**Kick-off memo: 10-inch 1U blank panel**

Installers of small network cabinets leave unused height units open at the front. Fingers and dust get in, and warm exhaust air comes round to the intakes. We need a blank panel that closes one unit until equipment takes its place. It is a cheap catalogue accessory, and cost matters more than anything beyond the targets below. Plan for 20,000 a year.

**What it fits**
- Two vertical rails with a 222.25 mm opening between them.
- Hole rows 236.5 mm apart. Each unit's outer holes are 31.75 mm apart, 9.5 mm square, for M6 cage nuts.
- Rows may be up to 2 mm too near or too far apart.
- Units repeat every 44.45 mm (IEC 60297). Like panels may sit directly above and below and must not touch ours.
- Front width 254 to 255 mm, in line with the neighbours.

**Targets**
- With neighbours lined up, no opening admits a 3 mm rod.
- Overall depth up to 15 mm, fixings aside, because cables run behind.
- Mass up to 150 g without fixings, to hold down freight.
- A palm's push of 150 N on the middle of the face bends it by 1 mm at most and leaves no permanent set.
- Fitted and removed from the front with a common screwdriver, with the rack running and the neighbours in place.
- Safe to handle with bare hands.
- Light grey, RAL 7035, to match the cabinet. No rust in ten years indoors at 10 to 50 °C.

Everything needed to fit the panel goes in the pack. Processes and suppliers are open.

## Design

## What the push demands

The panel weighs little and nothing on it moves, so the 150 N push sizes it. The push drives the panel against the rails. I treat it as a beam resting on the rails' inner edges, 222.25 mm apart, with the force in one line at the middle. That is harsher than a real palm.

Bending moment: 150 × 222.25 / 4 = 8,330 N·mm.

The rest is fit: two rails that may be out of position, neighbours close above and below, and cables behind.

## Flat plate, moulding or folded sheet

Each option is sized against the limits of 1 mm sag, 15 mm depth and 150 g.

| Option | Result | Verdict |
|---|---|---|
| Flat steel plate | Needs about 3.6 mm for 1 mm of sag, so about 310 g | Too heavy |
| Moulded ABS, unfilled (2,300 MPa) | Even a solid bar 15 mm thick sags 1.2 mm and weighs 175 g | Too soft and too heavy |
| Folded aluminium channel | Sags three times as much as steel, so 1.0 mm sheet leaves almost no margin | Thicker, dearer sheet for a mass saving nobody needs |
| Folded steel channel | 1.0 mm sheet holds with margin | Chosen |

The panel is one sheet: a solid face, a flange folded rearward along the top and bottom, and a flat ear at each end that lies on the rail. The face has no vents, since its job is to stop air.

## How deep the flanges must be

I use DC01 cold-rolled steel and allow 140 MPa, the low end of its yield. The beam's highest stress is at the flanges' free edges, at mid-length.

| Overall depth, 1 mm sheet | Stress at the flange edge |
|---|---|
| 8 mm | 237 MPa |
| 10 mm | 151 MPa |
| 12 mm | 106 MPa |

So the depth is 12 mm. The section then has a second moment of area of about 746 mm⁴, and its free edge lies 9.45 mm from the neutral axis: 8,330 × 9.45 / 746 = 106 MPa.

At the same depth, 0.8 mm sheet reaches about 130 MPa, which leaves little for a harder shove. A 1.5 mm sheet weighs about 180 g and misses the mass target. I take 1.0 mm.

Sag has two parts:
- Whole beam: 150 × 222.25³ / (48 × 210,000 × 746) = 0.22 mm.
- Face between the flanges, with the push spread over an 80 mm palm: about 0.10 mm.

That makes about 0.32 mm. The face sees 59 MPa across its height.

## The flat bit between flange and rail

The flanges must pass between the rails, so they stop short and the load crosses a short flat stretch. They are 214 mm long, which leaves 4.1 mm to each rail. If the panel sits as far to one side as its slots allow, about 2.4 mm remains.

This flat stretch is the soft link. Suppose the ear is clamped rigidly at the rail's edge. The channel's end slope of 0.003 rad then bends 4.1 mm of 1 mm sheet: 210,000 × 1 × 0.003 / (2 × 4.1) = 77 MPa. The 75 N carried at each end adds about 21 MPa. The total is 98 MPa with the panel centred. Pushed fully to one side, it has only about 2.5 mm of flat sheet at one end, and the same sum gives about 140 MPa, which leaves no margin. A rigid clamp is a harsh assumption, but local peaks where the flanges end are left out. The flanges must therefore be shortened before release. At 210 mm, which isn't in the model yet, about 4.5 mm of flat sheet remains at that end and the same sum gives about 93 MPa. A push test must then settle the peaks.

The ear stays flat while the sheet beside it folds, so the sheet would tear where the fold ends. A round-ended relief, 2 mm wide and 2.3 mm deep, separates them at each of the four fold ends. The fold takes up 1.8 mm from the edge, so the relief's deepest point is 0.5 mm past it. Its width matters too, because it is an opening in the front.

## Slots that forgive the rails

Four slots sit at 236.5 × 31.75 mm, one for each outer hole, so both corners of each ear are clamped. Each is 9.5 mm long and 6.6 mm wide, with the long axis horizontal.

Powder coat 60 to 80 microns thick narrows a slot by up to 0.16 mm. An M6 screw then has 3.3 mm of play along the slot, or about 1.65 mm either way. Rows 2 mm out of place need only 1 mm at each ear. Across the slot 0.44 mm remains, enough to line the panel up.

The sheet between each slot and the nearer long edge is 2.65 mm wide, and 4 mm remains at the outer end. Both are comfortable for a 1 mm punched sheet.

## Living beside the neighbours

The panel is 43.65 mm high, 0.8 mm less than the unit. With coat on both panels, 0.64 mm still separates lined-up neighbours, so one can be drawn forward past the next.

The largest opening is where two neighbours' reliefs meet. It is about 5.4 mm tall but only 2 mm wide, and about 2.2 mm across where it crosses the slit between panels. A 3 mm rod does not enter.

## Making 20,000 a year

Laser cutting or turret punching needs no dedicated tool, but every blank then goes to a brake for two folds, or 40,000 handled folds a year. A progressive die delivers a pierced, trimmed and folded panel straight from coil. At this volume I expect the die to pay.

| Piece | Material | Process |
|---|---|---|
| Panel | DC01 steel, 1.0 mm, RAL 7035 powder coat | Progressive die, abrasive-belt deburring, powder coat |
| 4 screws, M6 × 16 | Steel, blackened | Bought |
| 4 washers | Black polyamide | Bought |
| 4 cage nuts, M6 | Steel nut in a spring-steel cage, zinc plated | Bought |

What the processes ask of the shape:
- **Die:** All four slots are pierced at one station, so their pitch holds. The panel lies across the strip, so the folds run across the rolling direction and are less likely to crack. Both folds share one inside radius of 0.8 mm and are made in one stroke. Before the fold, one more station presses a 0.2 mm bevel on the rear edges of the flanges' short ends and of the reliefs, which the belt does not reach. Left as cut, they would keep a burr that can cut a bare hand. The die is reground before its burr passes 0.1 mm, so the bevel goes twice as deep as the burr is high.
- **Deburring:** The burr points rearward, into the channel. The belt cleans the flanges' long edges, the backs of the ears and the slots.
- **Coating:** Coating after stamping covers the cut edges, which pre-painted coil would leave bare. The ears' corners are rounded to 3 mm and the flanges' free corners to 4 mm, which also suits bare hands.

The next unit's screws are only 12.7 mm away (44.45 − 31.75), so the washers must be smaller than that across. This is a condition for purchasing.

## From press to cabinet

In the factory: stamp, deburr, coat, inspect, then pack with the bagged fixings.

At the cabinet:
1. Clip four cage nuts into the rails.
2. Put a washer on each screw.
3. Offer up the panel, flanges inward, until the ears meet the rails.
4. Start all four screws, line the panel up and tighten.

Removal is the reverse: four screws out, then 12 mm straight forward.

## Check against the brief

The model below draws the stamped edges square. The bevel pressed on some of them goes to the die maker as a note.

| Target | Verdict |
|---|---|
| Rails, with rows up to 2 mm out | Met: 3.3 mm of play in each slot, flanges still clear by about 2.4 mm |
| Width 254 to 255 mm | Met at nominal size: 254 mm, under 254.2 mm coated. The coat adds as little as 0.12 mm, so the drawing must let the bare width fall at most 0.1 mm short |
| Clear of neighbours | Met when lined up: 0.64 mm |
| No opening for a 3 mm rod | Met when lined up: about 2.2 mm at the reliefs |
| Depth up to 15 mm | Met: 12 mm, under 12.2 mm coated |
| Mass up to 150 g | Met: 15.3 cm³ × 7.85 = 120 g, plus about 3 g of coat |
| 150 N: 1 mm at most, no set | Sag met by calculation: 0.32 mm. No set is to be tested: the flanges see 106 MPa, but the flat sheet beside a rail may reach about 140 MPa with the panel off-centre, before local peaks at the reliefs. Shorten the flanges first |
| Front fitting and removal, rack running, neighbours in place | Removal met, with a cross-head screwdriver: four screws, then 12 mm forward. Fitting is to be tried: the cage nuts clip in from behind the rails, reached through the open unit |
| Safe for bare hands | To be tested, above all at the flanges' short ends and the reliefs, where a 0.2 mm bevel presses down a burr of 0.1 mm at most |
| RAL 7035 | Met |
| Everything needed to fit it in the pack | Met: four screws, washers and cage nuts |
| No rust in ten years | To be tested, screws included: they need zinc plating if their black is only an oxide |
| Cheap at 20,000 a year | Not costed: compare quotes for die and brake before ordering the die |

Weak spots, still open:
- The belt does not reach the flanges' short ends or the reliefs. Only the die's bevel keeps them blunt, so a worn die would bring the burr back, and the bevel costs the die another station. The coat is thinnest there. Installed, these edges lie beside the rails. The burr must be measured at the press, before belt and coat, and the die stopped at 0.1 mm.
- Belt deburring is slow for so simple a piece. It is the first place to look for savings.
- The screws are not captive and can be dropped, even into a running rack. The buyer must be asked about captive ones.
- The coat insulates the panel. A site that wants it bonded to earth must fit a toothed steel washer in place of one polyamide washer, and check the path to the rail. Whether the pack should include that washer is a question for the buyer.
- The slit between panels has no gasket, so a little air leaks through; the buyer has yet to say if that matters.

design.py (build123d, millimetres) builds the pieces and their assembly, and ends with product, the parts list, where each made piece names the folder of its shop programs. Its other words: bodies: what moves as one, the first standing still; order: each copy with the way it comes from, and how far; stands: false if it is held, hung or bolted down; mounted: what a wall, door or bench holds; part_of: the larger machine; yearly: how many are made in a year; spec: the ratings, loads, sizes and flows of such a product; tools: tool points with their payload.

FILE: design.py
from build123d import *


# Rack face: 10-inch rack, one unit of the IEC 60297 height grid; four M6 rack screws clamp it to the rails
UNIT = 44.45
UNIT_GAP = 0.8  # to the neighbouring panel
WIDTH = 254
HEIGHT = UNIT - UNIT_GAP
SLOT_PITCH_X = 236.5
SLOT_PITCH_Z = 31.75
SLOT_LENGTH = 9.5
SLOT_WIDTH = 6.6  # M6 clearance, ISO 273 medium

# Folded sheet
SHEET = 1  # stock gauge
BEND_RADIUS = 0.8  # inside
DEPTH = 12
FLANGE_LENGTH = 214  # passes the 222.25 opening between the rails
EAR_RADIUS = 3
FLANGE_RADIUS = 4
RELIEF_WIDTH = 2

RELIEF_DEPTH = BEND_RADIUS + 1.5 * SHEET  # half a thickness past the fold
EAR_ROOT = FLANGE_LENGTH / 2 + RELIEF_WIDTH


def make_panel():
    """A shallow channel with two flat ears. Origin: middle of the front face; the flanges point to +Y."""
    with BuildPart() as panel:
        # Channel
        with BuildSketch(Plane.YZ) as section:
            Rectangle(DEPTH, HEIGHT, align=(Align.MIN, Align.CENTER))
            fillet(section.vertices().group_by(Axis.X)[0], BEND_RADIUS + SHEET)
            with Locations((SHEET, 0)):
                RectangleRounded(2 * DEPTH, HEIGHT - 2 * SHEET, BEND_RADIUS,
                                 align=(Align.MIN, Align.CENTER), mode=Mode.SUBTRACT)
        extrude(amount=EAR_ROOT, both=True)

        # Ears
        with BuildSketch(Plane.XZ):
            RectangleRounded(WIDTH, HEIGHT, EAR_RADIUS)
            Rectangle(2 * EAR_ROOT, HEIGHT, mode=Mode.SUBTRACT)
        extrude(amount=-SHEET)

        # Screw slots, and a round-ended relief at each end of each fold
        with BuildSketch(Plane.XZ):
            with GridLocations(SLOT_PITCH_X, SLOT_PITCH_Z, 2, 2):
                SlotOverall(SLOT_LENGTH, SLOT_WIDTH)
            with GridLocations(FLANGE_LENGTH + RELIEF_WIDTH, HEIGHT, 2, 2):
                SlotOverall(2 * RELIEF_DEPTH, RELIEF_WIDTH, rotation=90)
        extrude(amount=-DEPTH, mode=Mode.SUBTRACT)

        # Free corners of the flanges
        fillet(panel.edges().filter_by(Axis.Z).group_by(Axis.Y)[-1], FLANGE_RADIUS)
    return panel.part


if __name__ == "__main__":
    panel = make_panel()
    assembly = Compound(children=[
        Location((0, 0, HEIGHT / 2)) * panel,  # Panel-1
    ])

product = {
    "name": "10-inch 1U blank panel",
    "yearly": 20000,
    "pieces": {
        "Panel": {"folder": "panel", "material": "steel DC01", "finish": "#d7d7d7 paint"},
    },
    "bodies": {"panel": ["Panel-1"]},
    "order": [{"put": ["Panel-1"]}],
    "stands": False,
    # Only the ears are held, by four M6 screws, washers and cage nuts that come loose in the pack
    "mounted": ["Panel-1"],
    "part_of": "10-inch network cabinet",
    "spec": {
        "size": [WIDTH, DEPTH, HEIGHT],
        "grams": 120,
        "mates": [["Panel-1", "rack 10 1U"]],  # the 10-inch widths are a trade convention, not a standard
        # The four rack screws, which are not captive, are undone first
        "swap": {"pull": [0, -1, 0], "grip": "Panel-1", "tools": True},
        # A palm's full push, spread over the face's height, given at its middle
        "loads": [{"on": "Panel-1", "newtons": 150, "way": [0, 1, 0], "at": [0, 0, HEIGHT / 2]}],
    },
}
